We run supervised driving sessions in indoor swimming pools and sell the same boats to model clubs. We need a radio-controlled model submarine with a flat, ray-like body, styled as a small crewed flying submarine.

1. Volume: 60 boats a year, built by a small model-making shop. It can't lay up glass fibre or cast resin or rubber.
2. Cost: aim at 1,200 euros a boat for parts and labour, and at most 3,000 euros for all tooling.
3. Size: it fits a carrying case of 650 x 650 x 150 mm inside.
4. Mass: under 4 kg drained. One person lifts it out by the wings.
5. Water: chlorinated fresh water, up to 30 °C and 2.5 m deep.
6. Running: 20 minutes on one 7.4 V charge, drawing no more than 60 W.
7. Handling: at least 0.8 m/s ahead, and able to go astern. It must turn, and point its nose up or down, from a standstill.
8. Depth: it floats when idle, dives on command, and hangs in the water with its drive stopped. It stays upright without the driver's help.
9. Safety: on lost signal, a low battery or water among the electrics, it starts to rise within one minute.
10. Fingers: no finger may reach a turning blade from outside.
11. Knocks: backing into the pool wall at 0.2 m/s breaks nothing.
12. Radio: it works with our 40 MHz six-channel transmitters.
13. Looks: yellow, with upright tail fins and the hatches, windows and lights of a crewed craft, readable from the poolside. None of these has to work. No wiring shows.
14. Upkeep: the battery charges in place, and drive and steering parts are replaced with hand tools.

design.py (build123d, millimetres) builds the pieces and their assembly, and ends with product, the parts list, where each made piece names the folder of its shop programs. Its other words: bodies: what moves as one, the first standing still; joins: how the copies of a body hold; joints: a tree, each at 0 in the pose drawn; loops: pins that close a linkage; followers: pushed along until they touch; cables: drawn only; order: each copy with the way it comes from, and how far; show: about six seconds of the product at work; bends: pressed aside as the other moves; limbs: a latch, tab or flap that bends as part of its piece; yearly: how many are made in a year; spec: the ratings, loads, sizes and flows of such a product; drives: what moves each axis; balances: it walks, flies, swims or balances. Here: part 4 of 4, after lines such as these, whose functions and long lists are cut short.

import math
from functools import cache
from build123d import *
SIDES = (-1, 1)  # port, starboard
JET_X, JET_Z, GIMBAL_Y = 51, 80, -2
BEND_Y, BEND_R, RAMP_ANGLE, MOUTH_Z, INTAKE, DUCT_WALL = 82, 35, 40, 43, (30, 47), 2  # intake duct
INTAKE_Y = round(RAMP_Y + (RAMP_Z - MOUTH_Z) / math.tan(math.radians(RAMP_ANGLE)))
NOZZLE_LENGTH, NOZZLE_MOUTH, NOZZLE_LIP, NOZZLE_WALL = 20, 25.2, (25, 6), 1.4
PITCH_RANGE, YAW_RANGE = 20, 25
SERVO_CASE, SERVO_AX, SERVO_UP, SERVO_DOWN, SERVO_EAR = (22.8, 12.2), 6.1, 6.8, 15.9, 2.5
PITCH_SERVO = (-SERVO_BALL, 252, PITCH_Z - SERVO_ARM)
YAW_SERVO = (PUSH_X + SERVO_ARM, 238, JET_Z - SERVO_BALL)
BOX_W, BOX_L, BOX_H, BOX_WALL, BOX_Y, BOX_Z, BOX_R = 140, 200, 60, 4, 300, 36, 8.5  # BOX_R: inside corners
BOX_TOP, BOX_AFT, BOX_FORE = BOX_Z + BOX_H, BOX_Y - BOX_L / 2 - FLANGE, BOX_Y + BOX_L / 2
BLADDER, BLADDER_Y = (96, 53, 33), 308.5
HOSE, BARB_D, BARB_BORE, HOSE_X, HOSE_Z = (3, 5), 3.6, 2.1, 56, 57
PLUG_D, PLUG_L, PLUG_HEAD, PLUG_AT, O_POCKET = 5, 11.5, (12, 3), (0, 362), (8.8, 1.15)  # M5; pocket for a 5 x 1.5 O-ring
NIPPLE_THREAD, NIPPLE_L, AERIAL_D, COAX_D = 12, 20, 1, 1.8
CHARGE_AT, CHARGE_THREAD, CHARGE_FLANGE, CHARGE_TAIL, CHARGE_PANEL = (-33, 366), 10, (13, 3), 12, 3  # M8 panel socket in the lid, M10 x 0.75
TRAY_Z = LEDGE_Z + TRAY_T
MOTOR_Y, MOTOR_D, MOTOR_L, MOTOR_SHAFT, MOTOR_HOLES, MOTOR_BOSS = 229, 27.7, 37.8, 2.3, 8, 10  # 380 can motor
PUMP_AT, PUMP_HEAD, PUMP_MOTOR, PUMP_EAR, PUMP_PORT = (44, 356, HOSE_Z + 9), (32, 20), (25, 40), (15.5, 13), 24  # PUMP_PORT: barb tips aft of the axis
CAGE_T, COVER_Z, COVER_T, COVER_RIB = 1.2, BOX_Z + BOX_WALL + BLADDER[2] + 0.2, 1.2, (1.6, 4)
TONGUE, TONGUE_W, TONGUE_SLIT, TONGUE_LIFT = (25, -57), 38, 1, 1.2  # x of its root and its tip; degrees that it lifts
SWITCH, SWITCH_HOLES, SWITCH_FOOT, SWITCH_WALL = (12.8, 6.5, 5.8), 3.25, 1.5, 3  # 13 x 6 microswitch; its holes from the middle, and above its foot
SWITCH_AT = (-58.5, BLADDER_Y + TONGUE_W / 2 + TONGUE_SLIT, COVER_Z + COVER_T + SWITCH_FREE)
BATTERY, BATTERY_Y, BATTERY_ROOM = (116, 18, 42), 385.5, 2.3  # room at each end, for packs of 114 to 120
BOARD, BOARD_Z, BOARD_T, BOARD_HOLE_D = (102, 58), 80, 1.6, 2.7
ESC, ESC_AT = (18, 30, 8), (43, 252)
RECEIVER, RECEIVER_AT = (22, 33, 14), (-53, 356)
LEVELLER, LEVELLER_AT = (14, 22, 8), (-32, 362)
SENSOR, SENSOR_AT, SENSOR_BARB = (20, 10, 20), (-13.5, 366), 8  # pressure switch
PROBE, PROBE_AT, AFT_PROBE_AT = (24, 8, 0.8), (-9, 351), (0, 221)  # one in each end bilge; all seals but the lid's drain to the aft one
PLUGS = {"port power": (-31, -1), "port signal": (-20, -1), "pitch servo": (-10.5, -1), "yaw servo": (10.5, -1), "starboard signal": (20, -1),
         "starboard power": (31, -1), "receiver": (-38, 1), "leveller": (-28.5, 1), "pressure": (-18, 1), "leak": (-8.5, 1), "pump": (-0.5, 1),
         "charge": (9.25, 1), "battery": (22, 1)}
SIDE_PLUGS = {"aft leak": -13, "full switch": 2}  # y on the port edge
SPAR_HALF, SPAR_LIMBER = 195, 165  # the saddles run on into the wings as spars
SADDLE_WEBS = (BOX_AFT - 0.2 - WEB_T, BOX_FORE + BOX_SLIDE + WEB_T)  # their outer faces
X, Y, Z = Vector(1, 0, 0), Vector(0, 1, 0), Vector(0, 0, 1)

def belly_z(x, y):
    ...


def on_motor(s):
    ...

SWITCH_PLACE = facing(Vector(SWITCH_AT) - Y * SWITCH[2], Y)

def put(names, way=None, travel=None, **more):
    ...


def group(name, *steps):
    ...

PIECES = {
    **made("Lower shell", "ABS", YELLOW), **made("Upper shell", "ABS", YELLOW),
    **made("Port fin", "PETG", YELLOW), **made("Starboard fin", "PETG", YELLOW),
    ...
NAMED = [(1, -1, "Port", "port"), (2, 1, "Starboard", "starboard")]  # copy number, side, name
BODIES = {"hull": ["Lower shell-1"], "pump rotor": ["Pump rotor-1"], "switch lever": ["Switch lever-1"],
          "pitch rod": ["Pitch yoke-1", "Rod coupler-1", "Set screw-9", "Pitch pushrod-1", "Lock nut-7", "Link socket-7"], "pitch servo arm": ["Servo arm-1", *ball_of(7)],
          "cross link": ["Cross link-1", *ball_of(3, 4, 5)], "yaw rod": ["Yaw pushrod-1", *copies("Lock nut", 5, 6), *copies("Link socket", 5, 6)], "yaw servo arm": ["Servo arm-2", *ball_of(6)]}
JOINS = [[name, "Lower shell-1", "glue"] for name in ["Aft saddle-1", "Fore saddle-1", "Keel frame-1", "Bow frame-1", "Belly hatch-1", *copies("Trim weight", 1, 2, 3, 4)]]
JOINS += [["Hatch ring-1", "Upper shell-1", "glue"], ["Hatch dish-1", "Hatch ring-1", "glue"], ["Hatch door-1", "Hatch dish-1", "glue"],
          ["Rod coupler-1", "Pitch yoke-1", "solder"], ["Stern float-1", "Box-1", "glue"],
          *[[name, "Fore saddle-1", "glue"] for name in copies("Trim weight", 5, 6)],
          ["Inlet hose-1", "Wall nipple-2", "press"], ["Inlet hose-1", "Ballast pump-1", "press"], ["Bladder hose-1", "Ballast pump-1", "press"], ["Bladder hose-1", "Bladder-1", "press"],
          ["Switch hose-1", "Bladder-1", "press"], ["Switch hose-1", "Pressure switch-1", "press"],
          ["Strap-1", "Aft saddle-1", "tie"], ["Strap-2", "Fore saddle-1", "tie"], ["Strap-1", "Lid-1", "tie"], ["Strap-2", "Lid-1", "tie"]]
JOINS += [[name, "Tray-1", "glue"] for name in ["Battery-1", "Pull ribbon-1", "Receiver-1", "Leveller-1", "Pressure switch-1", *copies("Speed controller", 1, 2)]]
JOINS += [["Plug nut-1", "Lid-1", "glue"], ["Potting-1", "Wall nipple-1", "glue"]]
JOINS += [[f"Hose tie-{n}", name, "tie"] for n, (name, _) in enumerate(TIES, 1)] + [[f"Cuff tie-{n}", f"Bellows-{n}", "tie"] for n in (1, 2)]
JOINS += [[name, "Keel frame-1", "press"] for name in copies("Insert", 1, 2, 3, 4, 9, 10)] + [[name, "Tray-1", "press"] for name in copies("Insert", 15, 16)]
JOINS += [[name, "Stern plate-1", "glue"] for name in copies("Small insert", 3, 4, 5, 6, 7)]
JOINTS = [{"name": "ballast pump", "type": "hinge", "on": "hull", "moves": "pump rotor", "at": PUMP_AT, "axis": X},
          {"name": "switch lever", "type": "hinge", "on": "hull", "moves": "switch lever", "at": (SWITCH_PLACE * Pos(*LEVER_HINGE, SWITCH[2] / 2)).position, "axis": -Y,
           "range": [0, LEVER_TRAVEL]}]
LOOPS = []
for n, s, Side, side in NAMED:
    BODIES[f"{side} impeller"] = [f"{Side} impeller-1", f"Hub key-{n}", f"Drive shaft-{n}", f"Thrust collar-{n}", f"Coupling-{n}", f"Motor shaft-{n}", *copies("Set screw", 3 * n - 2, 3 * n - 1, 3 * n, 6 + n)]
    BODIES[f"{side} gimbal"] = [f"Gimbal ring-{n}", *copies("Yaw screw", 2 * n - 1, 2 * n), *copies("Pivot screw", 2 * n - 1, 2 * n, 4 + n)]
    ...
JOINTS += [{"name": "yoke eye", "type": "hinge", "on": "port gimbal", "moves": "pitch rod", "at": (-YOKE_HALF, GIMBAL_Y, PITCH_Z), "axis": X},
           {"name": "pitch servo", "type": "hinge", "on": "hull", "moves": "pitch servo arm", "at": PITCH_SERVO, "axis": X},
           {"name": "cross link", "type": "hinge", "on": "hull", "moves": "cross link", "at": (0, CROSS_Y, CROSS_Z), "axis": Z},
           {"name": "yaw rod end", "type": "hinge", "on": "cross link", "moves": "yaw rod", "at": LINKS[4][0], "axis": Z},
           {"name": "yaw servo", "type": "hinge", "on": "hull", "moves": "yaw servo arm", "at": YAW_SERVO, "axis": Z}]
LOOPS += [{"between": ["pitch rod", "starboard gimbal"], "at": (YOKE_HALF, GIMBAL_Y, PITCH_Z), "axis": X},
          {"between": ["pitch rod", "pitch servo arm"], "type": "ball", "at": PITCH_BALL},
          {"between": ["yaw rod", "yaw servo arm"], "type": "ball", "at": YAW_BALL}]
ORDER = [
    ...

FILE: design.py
    group("hatch", put("Hatch dish-1"), put("Hatch door-1", Z, 6), put("Hatch ring-1", Z, 6)),
    group("top", put("Upper shell-1"), put(["Port fin-1", "Starboard fin-1"], Z, 65),
          put(["Port fin blade-1", "Starboard fin blade-1"], Z, 30), put(["Port strake-1", "Starboard strake-1"], Z, 30), put("@hatch", Z, 20)),
    # Its skirt centres it on the lower shell, and it is bonded to the ribs where they stand. From then on they come off with it, after the four hull screws.
    put("@top", Z, 70),
]


def cable(d, colour, *points):
    """Each point with the way that the cable runs there. None crosses a joint."""
    return {"d": d, "finish": f"{colour} plastic", "through": [["hull", Vector(at), Vector(way).normalized()] for at, way in points]}


def three_cores(*points):
    """A servo lead: brown on pin 1 (minus), red on 2, orange on 3 (signal). Each point with the way that it runs, and the way across it from pin 1 to 3."""
    return [cable(THIN, colour, *[(Vector(at) + side * (k * THIN), way) for at, way, side in points]) for k, colour in ((-1, "brown"), (0, "red"), (1, "orange"))]


def plug(name, aside=0):
    """Where a lead leaves its socket on the control board."""
    if name in SIDE_PLUGS:
        return (1 - BOARD[0] / 2, BLADDER_Y + SIDE_PLUGS[name] + aside, BOARD_Z + BOARD_T + 2), -X
    x, edge = PLUGS[name]
    return (x + aside, BLADDER_Y + edge * (BOARD[1] / 2 - 1), BOARD_Z + BOARD_T + 2), Y * edge


def plug_in(name, aside):
    """The same place, for a lead that runs toward the board."""
    at, way = plug(name, aside)
    return at, -way


# Rails and what hangs on them:
#   7.4 V main, 9 A running and 19 A peak: battery - XT30 socket - 20 A fuse - transistor Q1 on the control board. A magnet held over the hatch's
#     starboard half closes the "on" reed, and Q2 then holds Q1; over its port half it closes the "off" reed, which drops Q1 and so stops every drive.
#     The magnet stays ashore with transmitter and charger.
#   7.4 V jets: a 7 A fuse each - JST VH socket, plus on pin 1 - 10 A speed controller - 380 motor with its suppressor.
#     The controller caps each motor at 4.4 V (60% of 7.4): 8000 rpm, 4 A, and about 2.2 N from each jet.
#     Jam cut-out: a 5 milliohm shunt and an INA180 give each jet's mean current, and this over the duty is the motor's. Above 5 A for 0.3 s the controller
#     stops that jet until the stick is centred, and for 10 s at least. A stall at the cap (14.3 A, 64 W) leaves 19 J; what doesn't trip (under 21% throttle)
#     leaves 8 W cold and 10 W hot, which the mount carries. The fuse is for a shorted lead or speed controller (24 A).
#   7.4 V control, 3 A fuse: the 5 V converter, and the DRV8847, which drives the ballast pump at 90% for its 6 V (0.5 A, limited to 1 A).
#     Both work down to 5.5 V or less, so a flat pack (the boat surfaces at 6.6 V) still empties the bladder, in 40 s.
#   5 V, 2 A: for the ATtiny controller, both current amplifiers, both servos (0.8 A stalled), receiver and leveller.
#   Charging, 1.5 A with the lid shut: M8 socket - keyed XH plug - Schottky diode - 2.5 A fuse - XT30 - the pack's protection board, which balances
#     the cells and reads their thermistor. The diode blocks the way back, so lead and contacts are dead unless the charger feeds them.
#     The boat's charger is set to 8.6 V, which ends at 8.35 behind the diode; a plain 8.4 V one fills the pack to nine tenths.
#   Inputs: receiver pulses, leveller, two jet currents, two leak probes and battery divider. Outputs: four pulse lines and the pump driver.
#     The driver's fill input runs through the full switch and the pressure switch in series; with either open or unplugged, the pump only empties.
#     The first opens at 150 ml, the second as soon as the bladder bears on its cage, whatever the depth or the air's temperature.
POWER, THIN = 2.2, 1  # 1.5 mm2 silicone wire, signal wire
POLES = [(-1, "black"), (1, "red")]
ESC_TOP, ESC_FRONT, PROBE_TOP = TRAY_Z + ESC[2], ESC_AT[1] + ESC[1] / 2, BOX_Z + BOX_WALL + PROBE[2]
CABLES = [cable(POWER, colour, plug("battery", -2.5 * k), ((PLUGS["battery"][0] - 2.5 * k, BATTERY_Y - BATTERY[1] / 2, 84), Y)) for k, colour in POLES]
for n, s, Side, side in NAMED:
    for k, colour in POLES:
        CABLES += [cable(POWER, colour, plug(f"{side} power", -2 * k), ((s * 31.5 - 2 * k, 270.5, 71), (0.2 * s, -0.2, -1)), ((s * 39 - 2 * k, 262, ESC_TOP), (0.4 * s, -0.5, -0.8))),
                   cable(POWER, colour, ((s * (47 + 2.5 * k), ESC_FRONT, TRAY_Z + 4), Y), ((s * (47.5 + 3 * k), 275, 61), (0.2 * s * k, 0, 1)),
                         ((on_motor(s) * Pos(9 * s * k, 0, -MOTOR_L - 4.8)).position, (0.2 * s * k, -0.4, 1)))]
    CABLES += three_cores((*plug(f"{side} signal"), X), ((s * 26, 264, 73), (0.6 * s, -0.7, -0.5), X), ((s * 39, 252, ESC_TOP), (0.3 * s, -0.2, -1), X))
PITCH_LEAD = (PITCH_SERVO[0] - SERVO_DOWN + 4, PITCH_SERVO[1] + SERVO_AX, PITCH_SERVO[2])
YAW_LEAD = (YAW_SERVO[0], YAW_SERVO[1] + SERVO_AX, YAW_SERVO[2] - SERVO_DOWN + 4)
CABLES += [
    *three_cores((*plug("pitch servo"), X), ((-11, 276, 72), -Z, X), ((-22, 277, 57), (-1, 0, -0.3), -Z), ((PITCH_LEAD[0], 269, PITCH_LEAD[2]), -Y, -Z), (PITCH_LEAD, -Y, -Z)),
    *three_cores((*plug("yaw servo"), X), ((13, 270, 68), (0.3, -0.3, -1), X), ((YAW_LEAD[0], 254, YAW_LEAD[2]), -Y, X), (YAW_LEAD, -Y, X)),
    *three_cores((*plug("receiver"), -X), ((RECEIVER_AT[0] + 4, RECEIVER_AT[1], TRAY_Z + RECEIVER[2]), -Z, -X)),
    *three_cores((*plug("leveller"), -X), ((LEVELLER_AT[0], LEVELLER_AT[1] - 5, TRAY_Z + LEVELLER[2]), -Z, -X)),
    *[cable(THIN, colour, plug("pressure", 3 * k), ((SENSOR_AT[0] + 3 * k, SENSOR_AT[1], TRAY_Z + SENSOR[2] + 3.5), (0, 0.5, -1))) for k, colour in POLES],
    *[cable(THIN, colour, plug("leak", k), ((PROBE_AT[0] + k, PROBE_AT[1], 64), -Z), ((PROBE_AT[0] + k, PROBE_AT[1], PROBE_TOP), -Z)) for k, colour in POLES],
    *[cable(THIN, colour, plug("aft leak", k), ((-62 - k, 286, 70), (0, -0.5, -1)), ((-62 - k, 262, 51), -Y), ((-62 - k, 224, 51), -Y), ((-55, 218 + k / 2, 44.5 - k / 2), (1, 0, -0.4)),
            ((-30, AFT_PROBE_AT[1] + k, 43), X), ((2 - PROBE[0] / 2, AFT_PROBE_AT[1] + k, PROBE_TOP), (1, 0, -0.5))) for k, colour in POLES],
    *[cable(THIN, colour, plug("full switch", 3 * k), ((-58 + 2 * k, SWITCH_AT[1] - 10 + k, 89), (0, 1, 0.5)),
            ((SWITCH_PLACE * Pos(5.08 * k, -SWITCH_FOOT - 3, SWITCH[2] / 2)).position, (0, 1, -0.6))) for k, colour in POLES],
    # The charge lead has slack enough to lift the lid and pull its plug
    *[cable(1.3, colour, ((CHARGE_AT[0] + 1.24 * k, CHARGE_AT[1] + 1.24 * k, BOX_TOP + CHARGE_PANEL - CHARGE_TAIL - 3), -Z), ((-44, 368 + k, 72), -X),
            ((-55 - k, 361, 74), -Y), ((-42, 354 - k, 83), (1, 0, 0.3)), ((-6, 349 + k, 86.5), X), plug_in("charge", 2.5 * k)) for k, colour in POLES],
    *[cable(THIN, colour, plug("pump", k), ((PUMP_AT[0] - PUMP_MOTOR[1] - 3, PUMP_AT[1] + 7 * k, PUMP_AT[2] + 1.4), -Z)) for k, colour in POLES],
    # Aerial: screened (RG178) from its plug at the receiver past the motors; its core is potted in the port nipple,
    # then taped along the inside of the wing, through the spar's limber hole. Its tip is sealed
    cable(COAX_D, "brown", ((-HOSE_X, RECEIVER_AT[1] - RECEIVER[1] / 2, HOSE_Z), -Y), ((-HOSE_X, BOX_AFT + NIPPLE_L, HOSE_Z), -Y)),
    cable(AERIAL_D, "white", ((-HOSE_X, BOX_AFT + NIPPLE_L, HOSE_Z), -Y), ((-HOSE_X, BOX_AFT - PLUG_HEAD[1] - 1, HOSE_Z), -Y), ((-75, 172, 57), -X),
          *[((-x, y, belly_z(x, y) + 2.5), way) for x, y, way in ((145, 170, (-1, 0.2, 0.3)), (SPAR_LIMBER, SADDLE_WEBS[0] + 1.5, (-0.4, 1, 0.05)), (225, 250, (-0.5, 1, 0.1)), (240, 320, Y))])]

product = {
    "name": "Radio-controlled flying submarine",
    "yearly": 60,
    "pieces": PIECES, "bodies": BODIES, "joins": JOINS, "joints": JOINTS, "loops": LOOPS, "order": ORDER, "cables": CABLES,
    "bends": [["Bellows-1", "Pitch pushrod-1"], ["Bellows-2", "Yaw pushrod-1"]],
    "limbs": [{"name": "tongue", "of": "Bladder cover-1", "at": (TONGUE[0], BLADDER_Y, COVER_Z + COVER_T / 2), "axis": Y, "range": [0, TONGUE_LIFT],
               "box": [(x, BLADDER_Y + k * (TONGUE_W + TONGUE_SLIT) / 2, COVER_Z + COVER_T / 2 + k * COVER_T) for k, x in ((-1, TONGUE[1] - 1), (1, TONGUE[0]))]}],
    "followers": [{"joint": "switch lever", "between": ["Switch lever-1", "tongue"], "toward": -1}],
    "balances": True,
    "drives": [
        *[{"joint": f"{side} impeller", "by": [f"Motor-{n}", f"Motor shaft-{n}"], "rated": 0.01, "peak": 0.03, "speed": 48000} for n, _, _, side in NAMED],
        {"joint": "nozzle pitch", "by": ["Servo-1", "Servo arm-1"], "rated": 0.08, "peak": 0.25, "speed": 210},
        {"joint": "nozzle yaw", "by": ["Servo-2", "Servo arm-2"], "rated": 0.09, "peak": 0.25, "speed": 200},
        {"joint": "ballast pump", "by": ["Ballast pump-1", "Pump rotor-1"], "rated": 0.04, "peak": 0.12, "speed": 2400}],
    "show": [
        {"move": {"ballast pump": 720, "tongue": TONGUE_LIFT}, "seconds": 0.8, "steady": True},
        {"move": {"port impeller": -720, "starboard impeller": 720, "nozzle pitch": PITCH_RANGE}, "seconds": 1},
        {"move": {"port impeller": -1440, "starboard impeller": 1440, "nozzle pitch": 0, "nozzle yaw": YAW_RANGE}, "seconds": 1},
        {"move": {"port impeller": -2520, "starboard impeller": 2520, "nozzle yaw": -YAW_RANGE}, "seconds": 1.4},
        {"move": {"port impeller": -3240, "starboard impeller": 3240, "nozzle pitch": -PITCH_RANGE, "nozzle yaw": 0}, "seconds": 1},
        {"move": {"port impeller": -3960, "starboard impeller": 3960, "nozzle pitch": 0, "ballast pump": 0, "tongue": 0}, "seconds": 1}],
    "spec": {"grams": 2800, "size": [548, 556, 131], "volts": 7.4, "watts": 60, "run_hours": 0.33,
             "flows": [{"of": "water", "bar": 0.2, "in": (s * JET_X, INTAKE_Y, MOUTH_Z), "out": (s * JET_X, GIMBAL_Y - NOZZLE_LENGTH + 2, JET_Z), "bore": 6} for s in SIDES]},
}
